We need an SMT pick and place machine to sell to line builders, who put it between a screen printer and an oven for shops that make mixed boards in small batches. It should take parts from 1.0 × 0.5 mm chips to 50 mm square and 30 g, place them within 0.1 mm, and do 1,500 an hour. Setup time is what those shops hate, so it needs room for 35 different 8 mm tapes and 35 JEDEC trays at once. Ship it with feeders for fifteen 8 mm, five 24 mm and three 44 mm tapes (reels up to 380 mm), plus one for sticks of PLCC-20s.

The line fixes the boards: 50 × 50 to 330 × 250 mm, 1.6 thick, tops 900 mm off the floor, left to right, 7 mm free of parts along the long edges. The bay is 2.0 m wide, 2.3 m deep with the machine shut, and 2.1 m high even with the front open. Keep it under 1,800 kg. There's three-phase 200 V, 6.9 kW at most, and air at 0.5 MPa. The customers' feeder trolley slides onto two guides 1,036 mm apart and 761 mm up, 300 N on each. Operators lean on the front, so a 500 N push mustn't reach the reels. Trays go in from the back, sometimes with a 100 N shove. Opening it at either side of that work has to stop it, and I want stop buttons front and back. Two shifts a day, ten years.

We'd build 200 a year, for about €45,000 each. We have the usual machine builder's shop: machining, sheet metal, welding, grinding, paint, wiring, assembly. Outside we can get castings of any sort, forgings, pressings, mouldings, extrusions, gears, springs, heat treatment, plating and circuit boards.

---

**What the line really asks for**

Three demands pull against each other: a wide choice of parts, a 2.0 m bay and 0.1 mm. Forty tape stations at 21.5 mm pitch, in two banks, span 988 mm between the end stations. Thirty-five trays laid flat would cover 35 × 0.323 × 0.136 = 1.5 m², so the trays must be stacked. The load cases are fast starts and stops of the head, a run into the end stops, the 500 N push at the front, and a pallet shoved in from behind.

**The board stands still**

A fixed head over a shuttling feeder row would need about twice the row's length, 2 × 1,010 = 2,020 mm, before any covers. That alone fills the bay. So feeders, board and trays stand still, and a gantry carries the head over them: feeders in front, conveyor in the middle, trays behind. Travel is 1,030 mm across and 810 mm front to back.

**Four nozzles, two stations apart**

My time budget for a load of four parts is:

- feed and pick, 1.2 s
- to the part camera, 0.7 s
- four images with three short steps, 1.8 s
- to the board, 0.7 s
- four placings with three moves, 3.2 s
- back, 0.7 s

That is 8.3 s, or 1,730 parts an hour. Two nozzles give 5.5 s for two parts, 1,310 an hour, which is too slow. The nozzles stand 43 mm apart, exactly two stations, so all four can pick together.

**A beam driven at both ends**

The Y rails are 1,400 mm apart. With one screw at the left, 0.01 mm of give over the 130 mm between that side's rail blocks would become 0.11 mm at the far end. So each side has its own 32 × 32 ball screw and 1 kW servo. Linear motors would also do it, but the price aim favours screws.

At 1.2 m/s a screw turns at 2,250 rpm. The X screw, with 1,174 mm of thread and a root of about 28 mm, whirls near 3,800 rpm. A 25 × 25 screw would need 2,880 rpm and whirl near 3,000.

| Axis | Needed | Available |
|---|---|---|
| Y, 10 m/s² | about 85 kg moving plus 58 kg reflected from the screws: 1,430 N | 2 × 1,690 N peak, 2 × 565 N steady |
| X, 10 m/s² | about 20 kg plus 35 kg reflected: 550 N | 1,270 N peak, 420 N steady |
| Z | 0.9 kg slide plus its screw, under 50 N | 180 N steady |
| Theta | light parts, 900°/s | 0.45 N m through a 5:1 belt |

The X and Y screws each have two angular-contact bearings at the motor and a floating bearing at the far end. Polyurethane rings of 60 J end the travel. At 1.2 m/s the Y axis brings 0.5 × 143 × 1.2² = 103 J to two of them, before rotors and motor thrust, so a full-speed run is to be tested.

The beam is sand-cast A356 in an H section. The screw lies in its front channel and ribbed pockets lighten its back. Its two flanges give about 3 × 10⁷ mm⁴, so a 20 kg head at mid-span bends it by 0.005 mm. At 200 a year a sand pattern pays, and a metal die is hard to justify.

**Iron under the rails**

Each Y rail sits on a cast-iron riser, pushed against a milled ledge. An arch in the riser lets boards through. The risers are bolted and dowelled to a 20 mm bed plate on a welded frame of box tube 100 mm wide. The pads under risers, feeder table and conveyor are faced in one setting after stress relief, so the three heights agree. The weight is useful: about 85 kg moves on a 1,600 kg machine.

**The head**

Each nozzle unit has a milled slide on a 12 mm rail, a 12 × 10 ball screw and a 100 W motor with a brake, so that a slide doesn't drop when power goes. A hollow spindle brings vacuum. A ball spline in it lets the nozzle float 3 mm against a spring of 1.5 to 1.9 N.

One nozzle can't suit a chip and a 30 g part. With 0.8 bar, a 7 mm bore holds 0.08 × 38.5 = 3.1 N against a weight of 0.3 N. A 0.4 mm bore just fits on a 0.5 mm chip. So the nozzles sit in cones held by sprung balls, and a ten-pocket rack with an air-driven shutter strips and returns them. Slides, head plate and carriage are milled 6061; spindles and nozzles are turned and hardened 420.

**Tape, stick and tray**

A motor and a circuit board in every feeder would be bought 23 times per machine. Instead, four air plungers on the head press the feeders' levers: bore 12 at 0.5 MPa gives 56 N. A spring then draws a 30-tooth sprocket on by one tooth, 4 mm. The price aim decides this. Frames are laser-cut and bent S355, with their fine holes drilled in one jig. Sprockets are moulded from steel powder and film spools from polycarbonate, at 4,600 of each a year, the spools in three widths. Narrow feeders clamp with a sprung lever; wide ones, whose reels hang far out, are screwed down by a rod with a knob.

Forty trays ride on twenty pallets in two magazines. A bought ball screw actuator lifts about 30 kg, 300 N, and has 720 N. A rodless cylinder draws one pallet from each magazine 450 mm, under the head.

**Carrying the boards**

Three belt sections let one board wait, one be worked on and one leave. Adjacent pulleys are 45 mm apart, so a ramped lip at each rail end carries a 50 mm board across. Two motorised lead screws set the width. At work, bars clamp the board's edges and pins on an air lift support it.

**Covers, guard and stopping**

Covers are 1.5 and 2 mm sheet, laser-cut and mostly bent, because press tools would not pay at this volume. The front hood and rear flap are tinted acrylic and sheet, each with a two-channel switch. These and three stop buttons drop two contactors in series in the servo supply, and two more for the conveyor drives and the air dump valve.

The guard is a 22 mm bar, 8.6 mm clear of the largest reel. Over its full 1,142 mm, 500 N would bend it 6.4 mm; a strut between the feeder banks cuts that to about 1 mm.

**Cables, build and service**

One energy chain runs from frame to beam and one from beam to head, both at 75 mm radius. Leads to the slides hang in loops. The electrics are wired on a floor plate that slides in from the rear.

The base comes first, then conveyor, feeder table and tray unit. Risers, screws and beam follow, then the bench-tested head, covers and feeders. Motors, screws, rails, bearings, cylinders, cameras and switchgear are bought.

**Check against the brief**

- Size: met. 1,779 mm over the feet, and just under 2,000 mm over the lengthened belts; 2,057 mm from guard to rear stop button; 1,832 mm to the lamp tower and about 1,870 mm with the hood open.
- Mass: 1,600 kg, an estimate; to be weighed.
- Power: motors and supplies add up to 4.1 kW, about 5.1 kW at 80 % efficiency; met.
- Air, 0.5 MPa: met for the cylinders; the lift, with the heaviest load, has 400 N for about 80 N. Whether the ejectors reach 0.8 bar behind the regulator is to be tested.
- 35 tapes and 35 trays: met, 40 of each. The rightmost nozzle misses the four leftmost stations, its neighbour misses two, and the leftmost nozzle misses the last two at the right, because the limit sensor trips 10 mm before the buffer. Tray pockets within 18 mm of the tray's rear end lie past the rear limit sensor. A row there is missed until the pull or the Y travel is lengthened; which has room must be worked out.
- Starter feeders: met in number. Reels of 380 mm fit the 24 and 44 mm feeders only; on an 8 mm feeder they would overlap the guard by 11 mm, so those carry 178 mm reels and miss the 380 mm asked. Do your 8 mm tapes need it too? They would take a longer reel arm, a firmer clamp and a guard further out.
- 30 g: met with the large nozzle only. The rack holds three of these and three chip nozzles, so never four of either.
- Part sizes: with the nozzle up, a 50 mm square can be seen through the 44 mm window over the part camera; the lens's field, and holding 1.0 × 0.5 chips on a 0.4 mm bore, are to be tested.
- 0.1 mm: to be tested. The tips work 245 mm below the lower X rail, so 0.01 mm of give there becomes 0.03 mm.
- 1,500 an hour: 1,730 by budget, with four parts picked at once and without nozzle changes; to be tested. Picked singly at the placings' pace, a load takes 8.3 − 1.2 + 3.2 = 10.3 s, 1,400 an hour, a miss. How often feeders can be set up for picking in fours has to be worked out.
- Boards: met inside the machine, with tops at 900 mm and 5.5 mm of the 7 mm edges used; missed at its ends. Below about 210 mm width the rear support pins must first be moved by hand, and below about 100 mm the front ones too. To hand over a 50 mm board, the neighbour's belt must begin within about 10 mm of our side cover. The bay ends (2,000 − 1,745) / 2 = 128 mm beyond that cover, so our outer rails and belts must be lengthened to just inside its edges, through deeper slots in the side covers. Two of their four motors sit at the outer ends and would then stand outside the covers; where they go has to be worked out. Whether the neighbours' belts begin close enough to ours is to be checked.
- Trolley: met, with guides 1,036 mm apart and 761 mm up; 300 N gives about 12 MPa in a guide arm of 235 MPa steel. The guard's bar passes 30 mm above the guides, so nothing on the trolley may stand higher than that over them. Between the guides, a 380 mm reel hangs 123 mm below their tops, and the trolley must pass under it.
- 500 N push: met, about 1 mm. 100 N shove: met with the lift at a level. An upright sees only 45 MPa even if it takes it all. The lowest pallet behind a fence pushes it 170 mm below its screws. A fence 2 mm thick and 75 mm wide would see 17,000 / 50 = 340 MPa and bend; ours are 4 mm thick and 180 mm wide and see 17,000 / 480 = 35 MPa. They reach down to 9 mm above the drawn trays; 70 mm higher, they would let four pallets pass with the lift high. The pallet at the tracks' level can only slide out along them, with the puller. If a stop catches the lift between two levels, one pallet in each magazine can still be pushed out over the puller. That stays open: each magazine needs a catch that frees a pallet only at the tracks' level.
- Stopping: hood, flap and buttons met; guarding over the feeders and at the board slots missed. The gap over the feeders and the board slots stay open, so a hand can reach the moving head. Each feeder needs a shield as wide as its stations and reaching up to the hood, with blanks for empty stations and fixed plates between and beside the banks. The 8 mm feeders' film spools stand right under the hood's edge, so the shields' shape has to be worked out. We must also supply tunnels for the boards; the openings that remain have to be worked out. How far the head runs on once the hood or flap opens is to be measured. The line builder must still assess reach in the finished line.
- Ten years: not yet shown for the X and Y screws; at 1,690 N a screw's 23.7 kN rating gives 88,000 km, against 43,000 km at an average 0.3 m/s, but without the nut's preload. With it, the load may average 2,140 N, and the preload must be chosen to suit. Rails, bearings, energy chains, conveyor and tray unit have to be worked out. Feeders, air plungers and nozzle units are to be tested.
- €45,000: not costed; parts and hours must be added up before release. Ball screws, plunger-driven feeders, sand castings and bent sheet serve it.

The model that follows doesn't yet have the feeder shields, blanks, fixed plates, tunnels, longer belts, deeper slots, pallet catches and reach to the trays' last row. We won't release the machine for building until it has them all. The reel arm for 8 mm tapes waits for your answer.

design.py (build123d, millimetres) builds the pieces and their assembly, and ends with product, the parts list, where each made piece names the folder of its shop programs. Its other words: bodies: what moves as one, the first standing still; joins: how the copies of a body hold; joints: a tree, each at 0 in the pose drawn; stops: copies that meet at the end of a range; couples: gears, screws, belts and cables; followers: pushed along until they touch; springs: their two ends; cables: drawn only; order: each copy with the way it comes from, and how far; show: about six seconds of the product at work; yearly: how many are made in a year; spec: the ratings, loads, sizes and flows of such a product; drives: what moves each axis; tools: tool points with their payload. Part 1 of 9:

FILE: design.py
"""Multi-function SMT placer: an XY gantry with four nozzles over a three-section board conveyor, between a row of feeders and a tray unit."""

import functools
import math

from build123d import *


UP, DOWN, FRONT, BACK, LEFT, RIGHT = (0, 0, 1), (0, 0, -1), (0, -1, 0), (0, 1, 0), (-1, 0, 0), (1, 0, 0)
SIDES = (-1, 1)
HERE = [Pos()]


def pair(half, about=0):
    return (about - half, about + half)


def row(count, pitch, about=0):
    return [about + (k - (count - 1) / 2) * pitch for k in range(count)]


def polar(radius, angle, about=(0, 0)):
    return (about[0] + radius * math.cos(math.radians(angle)), about[1] + radius * math.sin(math.radians(angle)))


def seats(way, x, y, z):
    """A grid of places on a face that looks along way; each of x, y, z is one number or several."""
    xs, ys, zs = (v if isinstance(v, (list, tuple)) else [v] for v in (x, y, z))
    across = (0, 1, 0) if way[0] else (1, 0, 0)
    return [Plane((a, b, c), across, way).location for a in xs for b in ys for c in zs]


def under(places, depth):
    return [place * Pos(0, 0, -depth) for place in places]


def behind(places, depth):
    """On the far face of what is depth thick, looking the other way."""
    return [place * Rot(180, 0, 0) for place in under(places, depth)]


def within(frames, places):
    return [frame * place for frame in frames for place in places]


# ---------------------------------------------------------------- Sizes: fasteners

PITCH = {3: 0.5, 4: 0.7, 5: 0.8, 6: 1, 8: 1.25, 10: 1.5, 12: 1.75, 24: 3}
CORE = {3: 2.5, 4: 3.3, 5: 4.2, 6: 5, 8: 6.8, 10: 8.5, 12: 10.2, 24: 21}
CLEAR = {3: 3.4, 4: 4.5, 5: 5.5, 6: 6.6, 8: 9, 10: 11, 12: 13.5}
COUNTERBORE = {3: 6.5, 4: 8, 5: 10, 6: 11, 8: 15, 10: 18}
CAP_HEAD = {3: (5.5, 2.5), 4: (7, 3), 5: (8.5, 4), 6: (10, 5), 8: (13, 6), 10: (16, 8), 12: (18, 10)}  # ISO 4762: head, key
BUTTON_HEAD = {3: (5.7, 1.65, 2), 4: (7.6, 2.2, 2.5), 5: (9.5, 2.75, 3)}  # ISO 7380: head, height, key
HEX_NUT = {4: (7, 3.2), 5: (8, 4.7), 24: (36, 21.5)}  # ISO 4032: across flats, height
THIN_NUT = {3: (5.5, 1.5), 4: (7, 2)}  # ISO 4035
WAVE_WASHER = (5.3, 10, 0.5)  # DIN 137 M5, pressed flat
PRESS_NUT, PRESS_SHANK, CLINCH = {4: (5.4, 7.9, 2), 6: (8.75, 11.1, 4.1)}, 1.4, 0.04  # self-clinching: hole, body, height

# ---------------------------------------------------------------- Sizes: base

WIDTH, DEPTH, HEIGHT = 1745, 1560, 1550
SKIN = 1.5  # all covers; bent to an inside radius of one thickness
BEND = 2 * SKIN
HALF, INNER, REAR = WIDTH / 2, WIDTH / 2 - SKIN, DEPTH - SKIN
FLOOR_GAP, SILL_TOP, BEAM_UNDER, BED_UNDER, BED_TOP = 100, 160, 570, 670, 690
BED_T = BED_TOP - BED_UNDER
SEAT_T = 10  # pads under risers, tables and conveyor; the welded base is stress relieved, then they are milled to one plane
SEAT_TOP = BED_TOP + SEAT_T
BASE_FRONT, TUBE, TUBE_WALL = 40, 100, 5
CROSS_Y = (BASE_FRONT + TUBE / 2, 780, REAR - TUBE / 2)
SILL_X, POST_X = 822, 805
WALL_X = POST_X + TUBE / 2
FEET = [(x, y) for x in pair(SILL_X) for y in CROSS_Y] + [(0, CROSS_Y[0]), (0, CROSS_Y[2])]
FOOT_D, FOOT_H, FOOT_STUD, FOOT_PLUG, FOOT_SOCKET, PAD, PAD_T = 135, 34, 24, 18, 14, 80, 20
WALL_SCREW_Z = (220, 500)
DOOR_SEAM, DOOR_GAP, DOOR_POST = 440, 1.5, 40
DOOR_POST_X, DOOR_POST_Y = DOOR_SEAM + DOOR_GAP + SKIN + DOOR_POST / 2, BASE_FRONT + DOOR_POST / 2

# ---------------------------------------------------------------- Sizes: covers

OPENING = {-1: -685, 1: 500}  # the columns' inner faces
SILL_Z, LEDGE_Z, KNEE_Z, COLUMN_Y, LEAN = 610, 935, 1120, 50, 14
SIDE_FRONT, COLUMN_TOP_END, CHEEK_END, FLANGE = 25, 200, 170, 20
ROOF_UNDER = HEIGHT - SKIN
LINER_X, LINER_Y, LINER_Z, LINER_GAP = -690, (CHEEK_END + 1, 1400), (1054, 1099), 10  # screens the left Y rail, under the beam's foot
LINER_SCREWS = seats(RIGHT, LINER_X + SKIN, row(3, 480, 870), LINER_Z[0] + 6)


def slope_y(z):
    return COLUMN_Y + (z - KNEE_Z) * math.tan(math.radians(LEAN))


def on_slope(x, z):
    return Pos(x, slope_y(z), z) * Rot(90 - LEAN, 0, 0)


BROW_Y = slope_y(HEIGHT)
BOARD_WINDOW_Y, BOARD_WINDOW_Z = (350, 900), (868, 965)
FRAME, FRAME_WALL, FRAME_FOOT_T, FRAME_FOOT_REACH = 30, 5, 6, 40
FRAME_X, FRAME_Z = INNER - FRAME / 2, ROOF_UNDER - FRAME / 2
FRAME_POST_Y, FRAME_CROSS_Y = (250, 915, REAR - FRAME / 2), (495, 985, REAR - FRAME / 2)
POST_SCREW_Z, BED_SCREW_Z, TRAY_SCREW_Z = (1073, 1497), BED_UNDER + BED_T / 2, 1180
FRAME_FEET = [Pos(x, y, BED_TOP) * Rot(0, 0, 180 * (y == FRAME_POST_Y[2])) for x in pair(FRAME_X) for y in FRAME_POST_Y]
FRAME_BOLTS = within(FRAME_FEET, [Pos(0, FRAME_FOOT_REACH, FRAME_FOOT_T)])
ROOF_SCREW_Y, COLUMN_SCREW_Y, REAR_SCREW_X = (300, 860, 1440), 185, row(4, 520)


def side_screws(side, in_bed):
    out, x = (side, 0, 0), side * HALF
    if in_bed:
        return seats(out, x, (FRAME_POST_Y[0], REAR - 40), BED_SCREW_Z)
    return seats(out, x, FRAME_POST_Y[:2], POST_SCREW_Z[0]) + seats(out, x, FRAME_POST_Y[0], POST_SCREW_Z[1]) + seats(out, x, FRAME_POST_Y[1:], FRAME_Z)


def rear_screws(z):
    return seats(BACK, REAR_SCREW_X, DEPTH, z)


def wall_screws(side):
    return seats((side, 0, 0), side * (WALL_X + WALL_T), CROSS_Y, WALL_SCREW_Z)


def seam_screws(side):
    return seats((-side, 0, 0), side * (DOOR_SEAM + DOOR_GAP), DOOR_POST_Y, WALL_SCREW_Z)


def cheek_screws(side):
    return seats(UP, OPENING[side] + side * 18, (70, 120), BED_TOP + SKIN)


WALL_T = 2
WALL_SLOT = [(395, 617, 8), (860, 617, 8), (860, 588, 8), (560, 588, 8), (560, 548, 8), (395, 548, 8)]
HATCH_Y, HATCH_Z, HATCH_LAP = (490, 660), (385, 535), 18
HATCH_SCREWS = seats(RIGHT, WALL_X + WALL_T + SKIN, sum(HATCH_Y) / 2, (HATCH_Z[0] + 8, HATCH_Z[1] - 8))
MAIN_SWITCH = seats(RIGHT, WALL_X + WALL_T + SKIN, sum(HATCH_Y) / 2, sum(HATCH_Z) / 2)
RECESS_Y, RECESS_Z, RECESS_DEPTH = (1060, 1440), (172, 546), 80
REAR_WINDOW_X, REAR_WINDOW_Z, GLASS_T, GLASS_LAP = (OPENING[-1], OPENING[1]), (1110, 1470), 5, 25
REAR_GATE_Z, FLAP_SWING = (730, 1060), 90  # for loading the tray magazines; the machine runs only with the flap shut
FLAP_LEAF_T, FLAP_AXIS_OUT, FLAP_AXIS_Z = 2, 7, 1086
FLAP_HINGES = [Pos(x, DEPTH, FLAP_AXIS_Z) for x in pair(280, sum(REAR_WINDOW_X) / 2)]
FLAP_BASE_SCREWS, FLAP_LEAF_SCREWS = seats(BACK, pair(20), FLAP_LEAF_T, 12), seats(BACK, pair(20), SKIN + FLAP_LEAF_T, -40)
BLIND_SWITCH = seats(BACK, REAR_WINDOW_X[1] + 11, DEPTH, 800)
REAR_WINDOW_SCREWS = seats(BACK, row(3, 560, sum(REAR_WINDOW_X) / 2), DEPTH, (REAR_WINDOW_Z[0] - 12, REAR_WINDOW_Z[1] + 12))
REAR_PANEL_SCREWS = seats(BACK, pair(POST_X), DEPTH, WALL_SCREW_Z)
ROOF_BOX_X, ROOF_BOX_Y, ROOF_BOX_TOP = (230, 862), (1000, 1525), 1700
ROOF_BOX_SCREW_X = (300, 790)
ROOF_BOX_SCREWS = seats(UP, ROOF_BOX_SCREW_X, FRAME_CROSS_Y[1:], HEIGHT + SKIN)
ROOF_SCREWS = seats(UP, pair(FRAME_X), ROOF_SCREW_Y[:2], HEIGHT) + seats(UP, -FRAME_X, ROOF_SCREW_Y[2], HEIGHT)
FAN, FAN_T, FAN_HOLES = 120, 38, 105
ROOF_FANS = seats(UP, pair(130, sum(ROOF_BOX_X) / 2), sum(ROOF_BOX_Y) / 2, HEIGHT)
CABINET_FANS = seats(FRONT, pair(450), REAR, 400)
FAN_SCREWS = seats(DOWN, -FAN_HOLES / 2, -FAN_HOLES / 2, -SKIN) + seats(DOWN, FAN_HOLES / 2, FAN_HOLES / 2, -SKIN)
INLET = seats(BACK, 660, DEPTH, 230)

DOOR_PIVOT, DOOR_SWING, LUG_T, LUG_R, DOOR_PIN = (428, 10), 110, 4, 6, 5
LUG_Z = (FLOOR_GAP - LUG_T, SILL_Z - SKIN - 1 - LUG_T)
LOCKS = seats(FRONT, pair(100), 0, 553)
KEEPER, KEEPER_T, KEEPER_TOP, CAM_Z = 25, 3, 597, (-20.1, -18.1)
CAM_REACH = KEEPER_TOP - KEEPER_T - 1 - LOCKS[0].position.Z  # locked, a door can't be lifted off its pins
CAM_SCREW = seats(DOWN, 0, 0, CAM_Z[0])[0]

HOOD_X, HOOD_EDGE_Z, HOOD_TAB, HOOD_SWING = (OPENING[-1] + 3, OPENING[1] - 3), 1140, 30, 75
HOOD_AXIS_Y, HOOD_AXIS_Z = 478, HEIGHT + 11
HINGES = [Pos(x, HOOD_AXIS_Y, HOOD_AXIS_Z) for x in row(3, 450, sum(HOOD_X) / 2)]
HINGE_HALF, HINGE_SCREW_X, HOOD_STRIP_T, MAGNET_D = 80, pair(70), 2, 12
HINGE_ROOF_SCREWS = seats(UP, HINGE_SCREW_X, FRAME_CROSS_Y[0] - HOOD_AXIS_Y + 4, 1)
HINGE_HOOD_SCREWS = seats(DOWN, HINGE_SCREW_X, -22, HEIGHT - HOOD_STRIP_T - HOOD_AXIS_Z)
HOOD_SWITCH = seats(UP, OPENING[1] + 16, 225, HEIGHT)

STOP_Z, STOP_HOLE, BUTTON_HOLE = 1397, 22.3, 16.2
STOPS = {side: on_slope(side * 840, STOP_Z) for side in SIDES}
REAR_STOP = seats(BACK, 690, DEPTH, STOP_Z)
COLUMN_BUTTONS = {side: on_slope(OPENING[side] + side * 60, STOP_Z) for side in SIDES}
MONITOR_X, MONITOR_Y, MONITOR_Z, MONITOR_W, MONITOR_H, MONITOR_D = 684, 110, 1413, 212, 214, 275
NOTCH_X, NOTCH_Z, NOTCH_END = pair(112, MONITOR_X), MONITOR_Z - 5, 410
MONITOR_SCREWS = seats(DOWN, pair(80, MONITOR_X), (MONITOR_Y + 70, MONITOR_Y + 230), NOTCH_Z - SKIN)
MONITOR_CABLE_Z, GROMMET_HOLE = 1450, 25
MONITOR_CABLE_HOLE = seats(BACK, MONITOR_X, NOTCH_END + BEND + 1, MONITOR_CABLE_Z)
SCREEN_W, SCREEN_H, SCREEN_Z = 168, 138, 125
TOWER = seats(UP, 822, 260, HEIGHT)
TOWER_BODY_Z, TOWER_LAMP_Z, TOWER_D, LAMP_H = 102, 180, 42, 34

CONSOLE_X, CONSOLE_T, CONSOLE_TOP, CONSOLE_BOTTOM = pair(145, 673), 2, 1337, 937
CONSOLE_MID, CONSOLE_KNEE, CONSOLE_LEAN, KEYPAD_LEAN, CONSOLE_NOSE_Z = sum(CONSOLE_X) / 2, (0, 1068), 9, 31, 978
CONSOLE_NOSE_Y = (CONSOLE_NOSE_Z - CONSOLE_KNEE[1]) * math.tan(math.radians(KEYPAD_LEAN))
CONSOLE_BROW_Y = (CONSOLE_TOP - CONSOLE_KNEE[1]) * math.tan(math.radians(CONSOLE_LEAN))
CONSOLE_FACE = Pos(CONSOLE_MID, *CONSOLE_KNEE) * Rot(90 - CONSOLE_LEAN, 0, 0)
KEYPAD_FACE = Pos(CONSOLE_MID, *CONSOLE_KNEE) * Rot(90 - KEYPAD_LEAN, 0, 0)
DISPLAY, DISPLAY_W, DISPLAY_H, PICTURE_W, PICTURE_H, BEZEL_T = CONSOLE_FACE * Pos(6, 162), 266, 172, 200, 150, 5
DISPLAY_SCREWS = seats(DOWN, pair(124), pair(70), -CONSOLE_T)
BUTTON_PLATE = CONSOLE_FACE * Pos(6, 32)
BUTTONS = [BUTTON_PLATE * Pos(x, -8, 1) for x in (-79, 33, 63, 94)]
KEY, KEY_PITCH = 10, 14
KEYS = ([(x, -14) for x in row(9, 22, 9)] + [(x, y) for x in row(3, KEY_PITCH, -70) for y in (-32, -46, -60)] + [(-90, -76)] + [(x, -90) for x in row(3, KEY_PITCH, -76)]
        + [(-10, -32), (-10, -46), (-10, -60), (-27, -46), (7, -46), (28, -32), (-32, -90), (-7, -90), (19, -80)] + [(x, y) for x in row(4, KEY_PITCH, 74) for y in row(5, KEY_PITCH, -60)])
KEYPAD_SCREWS = seats(UP, pair(124), -52, 0)
DRIVES_AT, DRIVE_W, DRIVE_H = [Pos(x, CONSOLE_NOSE_Y, CONSOLE_BOTTOM + CONSOLE_T) for x in pair(61, 667)], 96, (8, 21)
DRIVE_SCREWS = seats(DOWN, pair(30), 30, -CONSOLE_T)
STRAPS = [on_slope(CONSOLE_MID, 1305), *seats(FRONT, CONSOLE_MID, COLUMN_Y, 1085)]
STRAP_T, STRAP_SCREWS = 4, seats(DOWN, pair(120), 0, -SKIN)

# ---------------------------------------------------------------- Sizes: feeder table and guard rail

BOARD_Z, PICK_Y, LAST_POCKET_Y = 900, 250, 1030  # placing plane, pick line of the feeders, rearmost pocket of a tray
STATION, BANK = 21.5, 20
TABLE_X, TABLE_HALF, TABLE_Y, TABLE_TOP, TABLE_T = -90.5, 560, (-50, 200), 815, 25
STATIONS = row(BANK, STATION, TABLE_X - 289.75) + row(BANK, STATION, TABLE_X + 289.75)
FEEDER_PIN_X, FEEDER_PIN_Y, FEEDER_PIN, PIN_LAND = 2, (20, 175), 5, 1.5  # a round pin in front, a diamond pin behind
STAND_X, STAND_T, STAND_Y = pair(518, TABLE_X), 25, (45, 195)
TABLE_BOLT_Y = (70, 145)
TABLE_BOLTS = seats(UP, STAND_X, TABLE_BOLT_Y, TABLE_TOP)
ARM_END, ARM_Z, FITTING_T = -268, (702, 746), 14
FITTINGS = seats(FRONT, STAND_X, ARM_END, sum(ARM_Z) / 2)
FITTING_SCREWS = seats(UP, 0, pair(12), FITTING_T - 6)
FITTING_STOPS = seats(UP, pair(24), pair(14), FITTING_T)  # their heads stop the feeder trolley
ARM_ROLLER_D, ARM_ROLLER_W, ARM_PIN, ARM_PIN_LENGTH, ARM_ROLLER_DROP, ARM_KEEL_Z = 30, 33, 6, 55, 38, 684
ARM_PIN_PLACE = seats(RIGHT, -ARM_PIN_LENGTH / 2, -ARM_ROLLER_DROP, FITTING_T / 2)
ARM_RAIL_Y, ARM_RAIL_T, ARM_PLATE_T = (-125, 40), 15, 3
ARM_RAIL_SCREWS, ARM_PLATE_HOLES = seats(UP, 0, (-80, 10), ARM_Z[1] + ARM_RAIL_T - 6), ((-113, 694), (-113, 730), (56, 723))
GUARD_D, GUARD_WALL, GUARD_BEND, GUARD_Y, GUARD_END = 22, 2, 44, -454, 40
GUARD_Z, GUARD_HALF, GUARD_BOLT_Y = TABLE_TOP - TABLE_T / 2, TABLE_HALF + GUARD_D / 2, (-30, 20)
GUARD_BOLTS = [p for side in SIDES for p in seats((side, 0, 0), TABLE_X + side * (TABLE_HALF + GUARD_D), GUARD_BOLT_Y, GUARD_Z)]
STRUT_X, STRUT_TAB_T = -120, 4
STRUT_SCREWS = seats(FRONT, pair(24, STRUT_X), TABLE_Y[0] - STRUT_TAB_T, GUARD_Z)
CHUTE_HALF, CHUTE_LIP = 219, (287, 865)
CHUTES = [Pos(x) for x in pair(284.5, TABLE_X)]  # one under each bank; the spent tape leaves over the sill
CHUTE_SCREWS = seats(UP, pair(170), 56, BED_TOP + SKIN)

# ---------------------------------------------------------------- Sizes: tape feeder, x from the station

FEEDER_T, FEEDER_FACE, FEEDER_FOOT_Y = 2, -8.5, (TABLE_Y[0], 192)
TAPE = {1: 8, 2: 24, 3: 44}  # EIA-481 tape width, by the stations that a feeder takes
TAPE_EDGE, POCKET_X = -4, 1.25  # the edge by the holes; the middle of an 8 mm tape's pockets
TRACK_Z, TRACK_Y = BOARD_Z - 1, (116, 150)
SPROCKET_TEETH, TAPE_PITCH, SPROCKET_AT, SPROCKET_X, HUB_D = 30, 4, (PICK_Y, 880), (-2.7, -1.8), 16  # a tooth, 0.9 x 1.1, enters the tape's 1.5 hole
SPROCKET_R, TOOTH_H = SPROCKET_TEETH * TAPE_PITCH / (2 * math.pi) - 0.1, 1.3
LEVER_T, LEVER_X, LEVER_SWING = 1.5, FEEDER_FACE + 0.1, 14
STRIKER_AT, STRIKER_D, STRIKER_W = (223, 947), 10, 7
STRIKER_X, STRIKER_TOP = LEVER_X + LEVER_T + STRIKER_W / 2, STRIKER_AT[1] + STRIKER_D / 2
TOOTH_DROP = STRIKER_AT[1] - SPROCKET_AT[1] - (Vector(*STRIKER_AT) - Vector(*SPROCKET_AT)).rotate(Axis.Z, 360 / SPROCKET_TEETH).Y
HUB_X = LEVER_X + LEVER_T + 0.1
PAWL_AT, PAWL_TAIL, POST_R, POST_ANGLE = (262, 854), (262, 845), 45, 215
STOP_PIN_D, PAWL_STOP_R, PAWL_STOP_ANGLE = 3, 23.8, 265.8  # with the lever home, this pin wedges the pawl in the teeth
PAWL_STOP = polar(PAWL_STOP_R, PAWL_STOP_ANGLE, SPROCKET_AT)
SPRING_POST = polar(POST_R, POST_ANGLE, SPROCKET_AT)
SPRING_X, SPRING_D, SPRING_WIRE, PIVOT_D, SMALL_PIVOT_D, CLUTCH_D, CLUTCH_W = -4.3, 4, 0.6, 6, 4, 12, 5.4
SPRING_LENGTH = math.dist(SPRING_POST, PAWL_TAIL) - 3.2 - SMALL_PIVOT_D / 2
WHEEL_X, WHEEL_HUB_D, PICK_WINDOW = HUB_X + CLUTCH_W + 0.1, 22, {1: 3.5, 2: 9, 3: 12}
# The tape cover is a leaf spring; with no tape under it, it presses 0.3 on the tape wheel
TAPE_COVER_AT, TAPE_COVER_T, TAPE_COVER_RISE, TAPE_COVER_END, COVER_PRESS = (168, 890), 0.8, 11, 260, 0.3
COVER_EAR, TEETH_SLOT_X = 18, (-3, -1.4)
COVER_REACH = Vector(*SPROCKET_AT) - Vector(*TAPE_COVER_AT)
COVER_TILT = math.degrees(math.asin((TAPE_COVER_RISE + COVER_PRESS - SPROCKET_R) / COVER_REACH.length) - math.atan2(COVER_REACH.Y, COVER_REACH.X))
TAPE_COVER = Pos(0, *TAPE_COVER_AT) * Rot(-COVER_TILT, 0, 0)
TAPE_COVER_SCREWS = seats(RIGHT, FEEDER_FACE + TAPE_COVER_T, pair(4.5, COVER_EAR / 2), 0)
# The clamp lever's hook wedges under the table at 5 degrees, and its spring keeps it there; pushing the knob back frees the feeder
LATCH_AT, LATCH_T, LATCH_SWING, LATCH_BACK, HOOK_Y, HOOK_R = (-52, 865), 2, 8, -46, -45.5, 3
HANDLE_Y, HANDLE_W, JOGGLE_Z, KNOB_Z, KNOB_D, KNOB_LENGTH, KNOB_SOCKET = -80, 8, (945, 958), 972, 16, 36, 24
LATCH, LATCH_LUG_Z = seats(LEFT, LEVER_X, *LATCH_AT)[0], (824, 834)
LATCH_SPRING = seats(BACK, SPRING_X, LATCH_BACK + 2 * LATCH_T, sum(LATCH_LUG_Z) / 2)[0]
LATCH_POST = tuple((LATCH_SPRING * Pos(0, 0, SPRING_LENGTH + SMALL_PIVOT_D / 2)).position)[1:]
LATCH_STOP = tuple((Pos(0, *LATCH_AT) * Rot(-LATCH_SWING, 0, 0) * Pos(0, LATCH_BACK - LATCH_AT[0] + STOP_PIN_D / 2, 24)).position)[1:]
# A wide feeder's reel overhangs the table by more than a hook at its edge can hold: a rod with a knob screws its foot down
LOCK_X, LOCK_Y, LOCK_ROD_D, LOCK_ROD_LENGTH, LOCK_KNOB = 2.5, 32, 7, 182, (12, 24, 14)  # the knob's diameter, length and depth of bore
NOSE_AT, NOSE_R, NOSE_T, NOSE_ANGLES = (PICK_Y, 875), 30, 1.5, (65, -10)  # turns the spent tape down into the chute
NOSE_Y = NOSE_AT[0] + NOSE_R + 3
SPOOL_D, SPOOL_HUB_D, SPOOL_DRUM_D, SPOOL_WALL, LID_T, FILM_BELT_D, FILM_BELT_X = 78, 12, 32, 1.5, 0.8, 2, -5.3
SPOOL_FLANGE_X, SPOOL_END = -3.9, {size: TAPE[size] - 4 - LID_T - 0.2 for size in TAPE}
SPOOL_AT = {1: (35, 993), 2: (105, 982), 3: (105, 982)}
REEL_AT = {1: (-270, 850), 2: (-246, 828), 3: (-246, 828)}
REEL_BORE, REEL_X = 13, -6
REEL_ROOM = {1: 12, 2: 29, 3: 48}
# Each kind of frame: the stations that it takes, and those at which one stands
FRAMES = {"Narrow": (1, range(25, 40)), "Bow": (2, (3, 5)), "Medium": (2, (7, 9)), "Low medium": (2, [18]), "Wide": (3, [15]), "Low wide": (3, (11, 20))}
FEEDERS = {size: [STATIONS[k] for takes, stations in FRAMES.values() if takes == size for k in stations] for size in TAPE}
FEEDER_LIST = [(size, x) for size, xs in FEEDERS.items() for x in xs]
ARM_TOP_Z, TAPE_RAMPS = 925, ((-196, -96), (-30, 0))  # on an 8 mm feeder the tape slides over two flanges of the reel arm
GUIDE_POSTS, GUIDE_POST_D, GUIDE_POST_LENGTH = ((-15, 912), (163, 963)), 10, {2: 30, 3: 55}  # on the wider ones it runs under the first post, and the film over the second
GRIP_Y, GRIP_TOP, GRIP_POSTS = {2: (-160, 18), 3: (-195, 0)}, {2: 1032, 3: 1040}, ((-135, 1029), (-22, 1027), (-14, 965))
GRIP_CHEEK_X = FEEDER_FACE + GUIDE_POST_LENGTH[3]

# The stick feeder takes PLCC-20 parts, 10 square and 4.4 high. They slide from the stick through a covered curve to a square end wall
STICK_X, STICK_SLOPE, STICK_LENGTH, STICK_W, STICK_H, STICK_FLOOR = STATIONS[2], 42, 555, 17, 25, 8
LANE_W, LANE_H, LANE_Z, LANE_CURVE_Y, LANE_R, LANE_LEAD, STICK_WALL = 11, 5, BOARD_Z - 4.5, 230, 60, 15, 0.5
LANE_END, NEST_Y, NEST_TOP, NOSE_UNDER, END_WALL_T = PICK_Y + 5, 236, BOARD_Z - 0.3, 878, 2
LANE_MOUTH = Pos(0, LANE_CURVE_Y, LANE_Z + LANE_R) * Rot(-STICK_SLOPE, 0, 0) * Pos(0, -LANE_LEAD, -LANE_R)
STICK_CHUTE = LANE_MOUTH * Pos(0, 0, -STICK_FLOOR - STICK_WALL)
STICK_SCREWS = seats(LEFT, -STICK_W / 2 - FEEDER_T, (-70, -190), STICK_FLOOR / 2)
LANE_SCREWS, END_WALL_SCREWS = seats(RIGHT, LANE_W / 2 + SKIN, (188, 238), 886), seats(BACK, pair(3.5, -1.5), LANE_END + END_WALL_T, 886)
CLIP, CLIP_LENGTH, CLIP_WALL, CLIP_FLOOR = STICK_CHUTE * Pos(0, -STICK_LENGTH), 30, 2, 6
CLIP_SCREW = seats(DOWN, 0, CLIP_LENGTH / 2, 0)
# The escapement's toe holds the second part while the first is picked; a plunger presses its tail to let the row move up
ROCKER_AT, ROCKER_T, ROCKER_SWING, ROCKER_TAIL, ROCKER_ARM_Z, ROCKER_SEAT = (226, 912), 8, 12, (-15, -7, 34.5), 13, 2
ROCKER_SPRING = Pos(LEVER_X + ROCKER_T / 2, ROCKER_AT[0] - 16, ROCKER_AT[1] - ROCKER_SEAT)
ROCKER_SPRING_LENGTH, ROCKER_SPRING_WIRE = ROCKER_ARM_Z + 2 * ROCKER_SEAT, 0.4
ROCKER_STOP = tuple((Pos(0, *ROCKER_AT) * Rot(ROCKER_SWING, 0, 0) * Pos(0, ROCKER_TAIL[0] - STOP_PIN_D / 2, 26)).position)[1:]
STICK, ALL_FEEDERS = [Pos(STICK_X)], [Pos(x) for _, x in FEEDER_LIST] + [Pos(STICK_X)]
LEVER_FEEDERS = [Pos(x) for x in FEEDERS[1]] + STICK
LOCK_RODS = [Pos(x + LOCK_X + (size - 1) * STATION, LOCK_Y, TABLE_TOP + FEEDER_T) for size, x in FEEDER_LIST if size > 1]


def on_feeders(x, at, sizes=(1, 2, 3)):
    """The same place on each feeder's frame; its z axis points to the right."""
    return [seats(RIGHT, station + x, *(at[size] if isinstance(at, dict) else at))[0] for size, station in FEEDER_LIST if size in sizes]


def on_face(*centres):
    return [seats(RIGHT, FEEDER_FACE, *at)[0] for at in centres]


def feeder_pins():
    return seats(UP, FEEDER_PIN_X, FEEDER_PIN_Y, TABLE_TOP + FEEDER_T)


def frames(kind):
    return [Pos(STATIONS[k]) for k in FRAMES[kind][1]]


def arm_plate_screws(side, x=0):
    return [seats((side, 0, 0), x + side * (STAND_T / 2 + ARM_PLATE_T), *at)[0] for at in ARM_PLATE_HOLES]


def axles(size):
    return on_feeders(FEEDER_FACE, SPROCKET_AT, [size]) + on_feeders(FEEDER_FACE, SPOOL_AT, [size])


def reels(size, which):
    return [on_feeders(REEL_X, REEL_AT, [size])[k] * Rot(0, 0, 47 * k + 20) for k in which]


def spring_place():
    run = Vector(0, *SPRING_POST) - Vector(0, *PAWL_TAIL)
    return Plane(Vector(SPRING_X, *PAWL_TAIL) + run.normalized() * 3.2, RIGHT, run).location


# ---------------------------------------------------------------- Sizes: gantry

HEAD_X, NOZZLE_Y = -272, 362
X_LIMITS, NOZZLE_AHEAD = (-573, 457), 130
Y_LIMITS = (PICK_Y - 25, LAST_POCKET_Y + 5)  # where the nuts meet their buffers
BEAM_Y = NOZZLE_Y + NOZZLE_AHEAD  # the plane of the X rail seats
BEAM = Pos(0, BEAM_Y)
# Profile rails: width, height, hole pitch, screw, counterbore, its depth, block height, gap, width, length, steel length, holes along, across, depth
RAIL_30 = dict(w=28, h=26, pitch=80, screw=8, head=14, sink=12, top=45, gap=6, wide=60, long=97.4, steel=70, along=40, across=40, deep=10)
RAIL_20 = dict(w=20, h=17.5, pitch=60, screw=5, head=9.5, sink=8.5, top=30, gap=4.6, wide=44, long=77.5, steel=50.5, along=36, across=32, deep=6.5)
RAIL_12 = dict(w=12, h=8, pitch=25, screw=3, head=6, sink=4.5, top=13, gap=3, wide=27, long=34.7, steel=21.7, along=15, across=20, deep=4.5)
Y_RAIL_X, Y_SEAT_Z, Y_RAIL_LENGTH, Y_BLOCK_Y = {-1: -722, 1: 678}, 1065, 1076, (50, 180)
Y_RAIL_Y, Y_RAIL_LEDGE, X_RAIL_LEDGE = sum(Y_LIMITS) / 2 + NOZZLE_AHEAD + sum(Y_BLOCK_Y) / 2, 4, 3  # each rail is pushed against a milled ledge
Y_RAILS = [Pos(x, Y_RAIL_Y, Y_SEAT_Z) * Rot(0, 0, 90) for x in Y_RAIL_X.values()]
Y_BLOCKS = [Pos(x, y, Y_SEAT_Z) * Rot(0, 0, 90) for x in Y_RAIL_X.values() for y in Y_BLOCK_Y]
FOOT_UNDER, BEAM_FOOT_T, BEAM_FOOT_X, BEAM_FOOT_Y = Y_SEAT_Z + RAIL_30["top"], 20, (-82, 112), 230
BEAM_SEAT_Z = FOOT_UNDER + BEAM_FOOT_T

# A screw drive's own frame: z along the screw from its shoulder, its base toward -x, the nut bracket's seat toward +x
SCREW_D, SCREW_LEAD, JOURNAL, BIG_BEARING = 32, 32, 25, (25, 52, 15)
DRIVE_BASE, DRIVE_HALF, NUT_SEAT, NUT_D, BRACKET_LENGTH = 52, 42, 48, 58, 50
HOUSING_LENGTH, HOUSING_BASE_T, BEARING_WALL, MOTOR_WALL, COVER_T, SUPPORT_Z, SUPPORT_TOP = 120, 16, 36, 12, 5, (-8, 40), 36
NUT_LENGTH, NUT_FLANGE_T, BUFFER = 56, 15, (36, 58, 30)  # the gantry has a free way of 8 past each limit, in which a buffer takes 60 J
NUT_NEAREST = COVER_T + BUFFER[2] + NUT_FLANGE_T
Y_THREAD, X_THREAD = (NUT_NEAREST + last - first + NUT_LENGTH + BUFFER[2] - SUPPORT_Z[0] for first, last in (Y_LIMITS, X_LIMITS))
Y_SCREW_OUT, Y_BRACKET_Y = 74, 60
Y_SHOULDER = Y_LIMITS[1] + NOZZLE_AHEAD + Y_BRACKET_Y + NUT_NEAREST
Y_SCREW_Z = FOOT_UNDER - NUT_SEAT
BENCH_Z, BENCH_EDGE = Y_SCREW_Z - DRIVE_BASE, 20
X_SCREW_Z, X_SHOULDER = 1213, X_LIMITS[1] + BRACKET_LENGTH / 2 + NUT_NEAREST
X_SCREW_Y = NUT_SEAT - RAIL_20["top"]
Y_DRIVES = [Plane((x + side * Y_SCREW_OUT, Y_SHOULDER, Y_SCREW_Z), UP, FRONT).location for side, x in Y_RAIL_X.items()]
X_DRIVE = Plane((X_SHOULDER, X_SCREW_Y, X_SCREW_Z), FRONT, LEFT).location  # on the beam
DRIVES = [*Y_DRIVES, BEAM * X_DRIVE]
SUPPORTS = [drive * Pos(0, 0, length) for drive, length in zip(DRIVES, (Y_THREAD, Y_THREAD, X_THREAD))]
NUTS = [drive * Pos(0, 0, z) for drive, z in zip(DRIVES, [Y_SHOULDER - BEAM_Y - Y_BRACKET_Y] * 2 + [X_SHOULDER - HEAD_X - BRACKET_LENGTH / 2])]
HOUSING_BOLTS = seats(RIGHT, HOUSING_BASE_T - DRIVE_BASE, pair(33), (-52, -92))
SUPPORT_BOLTS = seats(RIGHT, SUPPORT_TOP, pair(34), pair(12, sum(SUPPORT_Z) / 2))
DRIVE_DOWEL, HOUSING_DOWELS, SUPPORT_DOWELS = 6, seats(RIGHT, -DRIVE_BASE, pair(33), -72), seats(RIGHT, -DRIVE_BASE, pair(34), sum(SUPPORT_Z) / 2)
COVER_SCREWS = seats(UP, pair(27), pair(27), COVER_T)
NUT_SCREWS = [seats(DOWN, *polar(37, a), -NUT_FLANGE_T)[0] for a in (30, 150, 210, 330)]
BRACKET_TAPS = seats(RIGHT, NUT_SEAT, pair(29), pair(14, BRACKET_LENGTH / 2))
BEARING_PROUD = 0.3  # the thrust bearings stand proud, so that the cover clamps them
DRIVE_DOWELS = [within([drive], HOUSING_DOWELS) + within([support], SUPPORT_DOWELS) for drive, support in zip(DRIVES, SUPPORTS)]
# A nut bracket passes 1 over its sensors, which switch 10 before the buffers. Each screw has a home sensor, each axis a limit sensor at its other end
SENSOR_LENGTH, SENSOR_PROUD, SENSOR_LEAD = 45, 3, 10
HOME_SENSORS = within(SUPPORTS, seats(RIGHT, SENSOR_PROUD - DRIVE_BASE, 0, SUPPORT_Z[0] - BUFFER[2] - NUT_LENGTH + BRACKET_LENGTH - SENSOR_LEAD))
LIMIT_SENSORS = within(DRIVES[1:], seats(RIGHT, SENSOR_PROUD - DRIVE_BASE, 0, NUT_NEAREST + SENSOR_LEAD))
SENSOR_HOLES = [under([HOME_SENSORS[k], *LIMIT_SENSORS[k - 1:k] * (k > 0)], SENSOR_PROUD) for k in range(len(DRIVES))]
# Servo motors: flange, pilot, hole circle, screw, flange thickness, shaft, shaft length
SERVO_80 = dict(side=80, pilot=70, circle=90, screw=6, flange=8, shaft=19, out=40)
SERVO_40 = dict(side=40, pilot=30, circle=46, screw=4, flange=5, shaft=8, out=25)
SERVO_25 = dict(side=25, pilot=20, circle=28, screw=3, flange=0, shaft=4, out=26)
STEPPER = dict(side=57, pilot=38.1, circle=66.7, screw=4, flange=5, shaft=10, out=0)
MOTOR_LENGTH = {"Y": 130, "X": 115, "Z": 130, "theta": 85, "width": 56}
BIG_MOTOR = Pos(0, 0, -HOUSING_LENGTH)
BIG_COUPLING = Pos(0, 0, -103)
LARGE_COUPLING = dict(d=45, length=53, bores=(19, 20), screw=5, screws=seats(RIGHT, 5, 16, (9, 44)))

RISER_Y, RISER_IN, RISER_OUT, RISER_WALL, PORTAL_Y, CAST_STOCK = (210, 1440), 22, 118, 25, (350, 790), 4
RISER_POCKETS, RIB_Y = ((232, 328), (812, 1000), (1020, 1160), (1180, 1418)), 326
RISER_FOOT, RISER_BOLT_OUT, RISER_DOWEL, RISER_DOWEL_OUT, CAST_FILLET = 36, (-6, 22), 16, 70, 5
RISER_BOLT_Y = [sum(pocket) / 2 for pocket in RISER_POCKETS]


def riser_bolts(side, x=0):
    return seats(DOWN, [x + side * out for out in RISER_BOLT_OUT], RISER_BOLT_Y, BED_UNDER)


def riser_dowels(side, x=0):
    return seats(DOWN, x + side * RISER_DOWEL_OUT, RISER_BOLT_Y[::3], SEAT_TOP)


def motor_screws(motor, depth=None):
    half = pair(motor["circle"] / math.sqrt(8))
    return seats(DOWN, half, half, -motor["flange"]) if depth is None else seats(UP, half, half, depth)


def motor_socket(motor, axis, out=0):
    return (0, 0.6 * motor["side"] + out, -0.88 * MOTOR_LENGTH[axis])


def rail_screws(rail, length):
    return seats(UP, row(int((length - 10) // rail["pitch"]) + 1, rail["pitch"]), 0, rail["h"] - rail["sink"])


def block_screws(rail, grip):
    return seats(UP, pair(rail["along"] / 2), pair(rail["across"] / 2), rail["top"] + grip)


RISER_BOLTS = [p for side, x in Y_RAIL_X.items() for p in riser_bolts(side, x)]
RISER_DOWELS = [p for side, x in Y_RAIL_X.items() for p in riser_dowels(side, x)]
BEAM_X, BEAM_DEPTH, BEAM_HALF, BEAM_WEB, CHANNEL_HALF = pair(740, sum(Y_RAIL_X.values()) / 2), 130, 79.5, (72, 88), 53
CHANNEL_SEAT = X_SCREW_Y + DRIVE_BASE
BEAM_BOLTS = {side: seats(DOWN, [x - side * 44, x - side * 67], (28, 110), FOOT_UNDER) for side, x in Y_RAIL_X.items()}
BEAM_FRONT, FOOT_DOWEL = 1 - CAST_STOCK - X_RAIL_LEDGE, 8
BEAM_DOWELS = {side: seats(UP, [x - side * 66, x + side * 25], Y_BLOCK_Y[0], BEAM_SEAT_Z) for side, x in Y_RAIL_X.items()}
BLOCK_DOWELS = seats(UP, Y_RAIL_X[-1] + (RAIL_30["wide"] + FOOT_DOWEL) / 2, Y_BLOCK_Y, FOOT_UNDER)  # the left blocks lie against them and square the beam
DRIVE_PADS = ((LIMIT_SENSORS[1].position.X - 12, X_SHOULDER + HOUSING_LENGTH + 2), (X_SHOULDER - X_THREAD - SUPPORT_Z[1] - 2, HOME_SENSORS[2].position.X + 12))
BEAM_CLAMP_HOLES = seats(FRONT, row(3, 416, sum(BEAM_X) / 2), BEAM_WEB[0], pair(30, X_SCREW_Z))  # hold it on the mill
X_RAIL_Z, X_RAIL_LENGTH, X_BLOCK_X = pair(68, X_SCREW_Z), 1256, pair(55)
X_RAILS = seats(FRONT, sum(X_LIMITS) / 2, 0, X_RAIL_Z)
FOOT_GRIP, BRACKET_GRIP = 11, 13  # under the heads of the screws in a beam foot

CHAIN_D, CHAIN_R = 30, 75
Y_TRAY_Z, Y_CHAIN_X, X_TRAY_Z, X_CHAIN_Y = 1150, -806, 1298, 85
Y_TRAY_SCREWS = seats(RIGHT, FRAME / 2 - FRAME_X + 2, FRAME_POST_Y, TRAY_SCREW_Z)
X_TRAY_SCREWS = seats(BACK, row(3, 280, 230), BEAM_DEPTH + 2, X_SCREW_Z + 67)
MAST_SCREWS = seats(UP, Y_RAIL_X[-1], pair(32, Y_BLOCK_Y[1]), BEAM_SEAT_Z + 3)

# ---------------------------------------------------------------- Sizes: head, x from its middle, y from the head plate's face

HEAD_PLATE_T, CARRIAGE_T, PLATE_HALF, HEAD_DOWEL = 10, 12, 100, 6
CARRIAGE_BACK = HEAD_PLATE_T + CARRIAGE_T
HEAD = Pos(HEAD_X, BEAM_Y - RAIL_20["top"] - CARRIAGE_BACK)
SPINDLE_Y = CARRIAGE_BACK + RAIL_20["top"] - NOZZLE_AHEAD
UNIT_X = row(4, 2 * STATION)
UNITS = [HEAD * Pos(x) for x in UNIT_X]
X_BLOCKS = seats(FRONT, X_BLOCK_X, CARRIAGE_BACK + RAIL_20["top"], X_RAIL_Z)
CARRIAGE_Z, HEAD_PLATE_Z, CARRIAGE_GRIP, CARRIAGE_NUT_GRIP = (1120, 1440), (1012, 1340), 6.5, 5.5
CARRIAGE_NUT_SCREWS = within([HEAD.inverse() * NUTS[2]], under(BRACKET_TAPS, -CARRIAGE_NUT_GRIP))
HEAD_SCREWS, HEAD_DOWELS = seats(FRONT, pair(93), 0, (1130, 1190, 1296)), seats(FRONT, pair(92), 0, 1160)
CHAIN_ARM_SCREWS = seats(BACK, pair(20), CARRIAGE_BACK + 3, 1420)

Z_TRAVEL, Z_LEAD, Z_RAIL_LENGTH, Z_BLOCK_Z, Z_SCREW_Y, Z_POST_D = 60, 10, 154, (1100, 1160), -38, 8
PICK_DEPTH = 2  # a part lies below the top of its tape
TIP_Z = BOARD_Z - PICK_DEPTH + Z_TRAVEL
Z_RAIL = seats(FRONT, 0, 0, (sum(Z_BLOCK_Z) - Z_TRAVEL) / 2)[0] * Rot(0, 0, 90)
Z_BLOCKS = [p * Rot(0, 0, 90) for p in seats(FRONT, 0, 0, Z_BLOCK_Z)]
Z_POSTS = seats(UP, pair((Z_TRAVEL + Z_BLOCK_Z[1] - Z_BLOCK_Z[0] + RAIL_12["long"] + Z_POST_D) / 2), 0, 0)
Z_RAIL_PIN = 3
Z_RAIL_PINS = seats(FRONT, -(RAIL_12["w"] + Z_RAIL_PIN) / 2, 5.5, pair(62, Z_RAIL.position.Z))  # the rail is pushed against them
SLIDE_HALF, SLIDE_Z, SLIDE_WALL, SLIDE_ARM, SLIDE_BOSS, SLIDE_GRIP = 20, (1040, 1240), 8, 15, 30, 4.5
SMALL_BEARING, SPACER_LENGTH, CAP_T, SPINDLE_SEAT = (8, 16, 5), 16, 2, 8.006  # k5
SPINDLE = Pos(0, SPINDLE_Y, SLIDE_Z[0])
SPINDLE_BEARINGS = [SPINDLE, SPINDLE * Pos(0, 0, SMALL_BEARING[2] + SPACER_LENGTH)]
SPINDLE_STACK, SPINDLE_TOP, SPINDLE_NOSE, SPINDLE_D, SOCKET_D, SOCKET_DEPTH = 2 * SMALL_BEARING[2] + SPACER_LENGTH, 40, -42, 12, 8, 28
SHAFT_FLAT, JOINT_TURN = 0.5, (-45, -45, 45, 45)  # the vacuum ports look out between the plungers
CAP_SCREWS = seats(DOWN, pair(14), SPINDLE_Y, SLIDE_Z[0] - CAP_T)
# A nozzle and its holder, z from the tip: a 7:24 cone centres it, and two sprung balls in its dimples key it and draw it up
NOZZLE = Pos(0, SPINDLE_Y, TIP_Z)
NOZZLE_LENGTH, NOZZLE_COLLAR, NOZZLE_COLLAR_D, NOZZLE_FLOAT = 30, (14, 16), 14, 3
NECK_D, NECK_FLATS, NECK_Z, CONE_D, CONE_TOP, CONE_TAPER, PILOT_D = 10, 8.2, 10, 8, 24, 7 / 24, 5
DIMPLE_D, DIMPLE_Z, DETENT_BALL, DETENT_STROKE, DETENT_PRESS = 1.4, 26.5, 1.5, 0.4, 0.12
DETENTS = [p for side in SIDES for p in seats((-side, 0, 0), side * (PILOT_D + 0.1) / 2, 0, DIMPLE_Z + 0.15)]
HOLDER_D, HOLDER_Z = 20, (18.5, SLIDE_Z[0] + SPINDLE_NOSE - TIP_Z - NOZZLE_FLOAT)
SPLINE_D, SPLINE_LENGTH, SPLINE_NUT_LENGTH, CLIP_GROOVE, CLIP_T = 4, 45, 15, 3.2, 0.6
SPLINE, SPLINE_NUT = NOZZLE * Pos(0, 0, NOZZLE_LENGTH + 0.5), SPINDLE * Pos(0, 0, SPINDLE_NOSE)
NOZZLE_SCREW_Z, NOZZLE_SPRING_D, NOZZLE_SPRING_WIRE = SPLINE_NUT_LENGTH / 2, 5.6, 0.4
NOZZLE_SPRING, NOZZLE_SPRING_LENGTH = SPLINE_NUT * Pos(0, 0, SPLINE_NUT_LENGTH + CLIP_T), SOCKET_DEPTH - SPLINE_NUT_LENGTH - CLIP_T
NOZZLE_CORE, NOZZLE_TIP, NOZZLE_SIZES = 2.5, 4, {"Chip nozzle": (0.9, 0.4), "Nozzle": (2, 1), "Large nozzle": (8, 7)}  # tip, bore
THETA_MOTOR = seats(DOWN, 0, Z_SCREW_Y, SLIDE_Z[0] + SLIDE_WALL)[0]
THETA_TEETH, THETA_PITCH, PULLEY_Z, PULLEY_HUB = (16, 80), 1.5, 1021, 7
THETA_R = [n * THETA_PITCH / (2 * math.pi) - 0.23 for n in THETA_TEETH]
# Once a turn, a hole in the spindle's pulley passes 0.7 under a home sensor; the motor's index then gives the exact angle
INDEX_AT, INDEX_D = (12, 8.5), 5
THETA_SENSOR, THETA_SENSOR_HOLE = (seats(DOWN, INDEX_AT[0], SPINDLE_Y + INDEX_AT[1], z) for z in (PULLEY_Z + PULLEY_HUB + 8, SLIDE_Z[0]))
Z_NUT = seats(DOWN, 0, Z_SCREW_Y, SLIDE_Z[1])[0] * Rot(0, 0, 90)
Z_NUT_SCREWS = [seats(DOWN, *polar(16, a), -8)[0] for a in (45, 135, 225, 315)]
BAR_HALF, BAR_DEPTH, BEARING_BAR_Z, MOTOR_BAR_Z = 102.5, 100, (1260, 1276), (1316, 1326)

BAR_MID_Z, BAR_SCREW_X, BAR_GRIP = (sum(BEARING_BAR_Z) / 2, sum(MOTOR_BAR_Z) / 2), row(3, 2 * STATION), 5.5
Z_SCREW = Pos(0, Z_SCREW_Y, BEARING_BAR_Z[1] - 2 * SMALL_BEARING[2])
Z_MOTOR = seats(DOWN, 0, Z_SCREW_Y, MOTOR_BAR_Z[1])[0]
Z_COUPLING = Pos(0, Z_SCREW_Y, 1285) * Rot(0, 0, -90)
SMALL_COUPLING = dict(d=25, length=28, bores=(6, 8), screw=3, screws=seats(RIGHT, 2.5, 8, (4.5, 23.5)))
Z_SENSOR = seats(DOWN, 14, -17, SLIDE_Z[1] + 0.5)
Z_SENSOR_HOLE = under(Z_SENSOR, BEARING_BAR_Z[0] - Z_SENSOR[0].position.Z)
RETAINER_SCREWS = seats(UP, BAR_SCREW_X, Z_SCREW_Y, BEARING_BAR_Z[1] + CAP_T)
VALVE_PLATE_T, VALVE_PLATE_Z = 4, (1032, 1440)
VALVE_FACE = -BAR_DEPTH - VALVE_PLATE_T
VALVE_PLATE_SCREWS = seats(FRONT, pair(86), VALVE_FACE, BAR_MID_Z)
EJECTORS = seats(FRONT, UNIT_X, VALVE_FACE, 1208)
EJECTOR_SCREWS = seats(DOWN, 0, pair(30), -VALVE_PLATE_T)
# Each nozzle has its plunger, which stands over a feed lever's striker when the nozzle is over the pocket
PLUNGER_X, PLUNGER_Y, PLUNGER_Z, PLUNGER_HALF, PLUNGER_STROKE, PLUNGER_FOOT_D = [x + STRIKER_X - POCKET_X for x in UNIT_X], SPINDLE_Y - 35, 1030, 8, 30, 20
PLUNGERS = seats(UP, PLUNGER_X, PLUNGER_Y, PLUNGER_Z)
PLUNGER_SCREWS = seats(BACK, 0, -BAR_DEPTH - PLUNGER_Y, (10, 58))
BOARD_CAMERA = Pos(-8, PLUNGER_Y, PLUNGER_Z)  # reaches the pick line, the trays and the part camera
PLUNGER_GAP = 22  # over the strikers; a plunger ends its stroke in its own cylinder, 0.5 before the feed lever would meet its stop
HEAD_BOARD, HEAD_BOARD_SIZE, STANDOFF, PCB_T = seats(FRONT, 0, VALVE_FACE, 1385)[0], (160, 90), 6, 1.6
HEAD_BOARD_HOLES, EJECTOR_PLUG_X, PLUNGER_PLUG_X = seats(UP, row(3, 75), pair(40), 0), (-63, -27, 15, 51), (-47, -36, 30, 41)
HEAD_COVER_HALF, HEAD_COVER_FRONT, HEAD_COVER_Z, HEAD_COVER_KNEES = BAR_HALF + SKIN, -140, (1012, 1497), (1112, 1452)
HEAD_COVER_SCREWS = [p for side in SIDES for p in seats((side, 0, 0), side * HEAD_COVER_HALF, -75, BAR_MID_Z)]

# ---------------------------------------------------------------- Sizes: conveyor

BOARD_SIZE, BOARD_NARROWEST, BOARD_PLAY, FRONT_RAIL_Y = (330, 250), 50, 0.3, 400
REAR_RAIL_Y, WIDTH_TRAVEL = FRONT_RAIL_Y + BOARD_SIZE[1] + 2 * BOARD_PLAY, BOARD_SIZE[1] - BOARD_NARROWEST
SECTION_X, SECTION_HALF, WEB_T, RAIL_Z = row(3, 575), 285, 8, (820, 905)
FRONT_RAILS, REAR_RAILS = [Pos(x, FRONT_RAIL_Y) for x in SECTION_X], [Pos(x, REAR_RAIL_Y) * Rot(0, 0, 180) for x in SECTION_X]
RAILS = FRONT_RAILS + REAR_RAILS
BELT_TOP, BELT_T, BELT_W, PULLEY_R, PULLEY_X = BOARD_Z - PCB_T, 1, 3.5, 15, 265
PULLEY_AXIS_Z = BELT_TOP - BELT_T - PULLEY_R
DRIVE_PULLEY, IDLER = (seats(BACK, x, 0, PULLEY_AXIS_Z)[0] for x in (PULLEY_X, -PULLEY_X))
BELT_MOTOR_SCREWS = seats(UP, 0, pair(14), -3.5)
BAR_T, BAR_Z, BAR_LENGTH = 15, (810, 850), 1440
RAIL_SCREWS = seats(BACK, pair(120), 0, 835)
STOPPER, STOPPER_STROKE = seats(DOWN, BOARD_SIZE[0] / 2 + 3.2, 28, 864)[0], 15
STOPPER_SCREWS = seats(BACK, pair(11, STOPPER.position.X), 40, 832)
BOARD_SENSOR_HOLES = seats(BACK, (-190, 142), 0, 845)
BOARD_SENSORS = [FRONT_RAILS[k] * BOARD_SENSOR_HOLES[n] for k, n in ((0, 0), (1, 0), (1, 1), (2, 1))]  # a board comes in, slows, is at the stopper, waits to leave
FLARE = (15, 2)  # leads the board in at each end of a rail
LIP_RUN, LIP_DROP = 3, 1  # a lip behind each pulley carries a short board over to the next belt
# On both working rails a bar's lip presses the board's edge on to the belt and its ledge
CLAMP_HALF, CLAMP_LIP, CLAMP_T, CLAMP_STROKE, CLAMP_OPEN, CLAMP_NOTCH_Z = 150, 3, 4, 5, 3.8, BOARD_Z + 0.5
CLAMP, CLAMP_BAR_Z, CLAMP_RAILS = Pos(0, -WEB_T - 10, 853), CLAMP_NOTCH_Z + CLAMP_STROKE + 0.2, RAILS[1::3]
CLAMP_SCREWS, CLAMP_BAR_SCREWS = seats(FRONT, pair(23.5), -WEB_T - 20, 873), seats(UP, pair(20), CLAMP.position.Y, CLAMP_BAR_Z + CLAMP_T)
CONVEYOR_X, WIDTH_AXIS_Z, SHAFT_X, LEAD_SCREW_X, SHAFT_D, WIDTH_LEAD = pair(450), 775, -28, 20, 16, 4
STAND_HALF, ANGLE_T, ANGLE_FOOT, SLIDER_T, COLLAR_T, STOP_GAP = 55, 12, 90, 40, 12, 78
SHAFT_Y = (FRONT_RAIL_Y - WEB_T - BAR_T, FRONT_RAIL_Y - WEB_T - BAR_T + WIDTH_TRAVEL + SLIDER_T + 2 * STOP_GAP)
SLIDER_Y, REAR_BAR_Y = SHAFT_Y[1] - STOP_GAP - SLIDER_T, REAR_RAIL_Y + WEB_T + BAR_T / 2
FRONT_STANDS, REAR_STANDS = ([Pos(x, y) for x in CONVEYOR_X] for y in SHAFT_Y)
SLIDERS = [Pos(x, SLIDER_Y) for x in CONVEYOR_X]
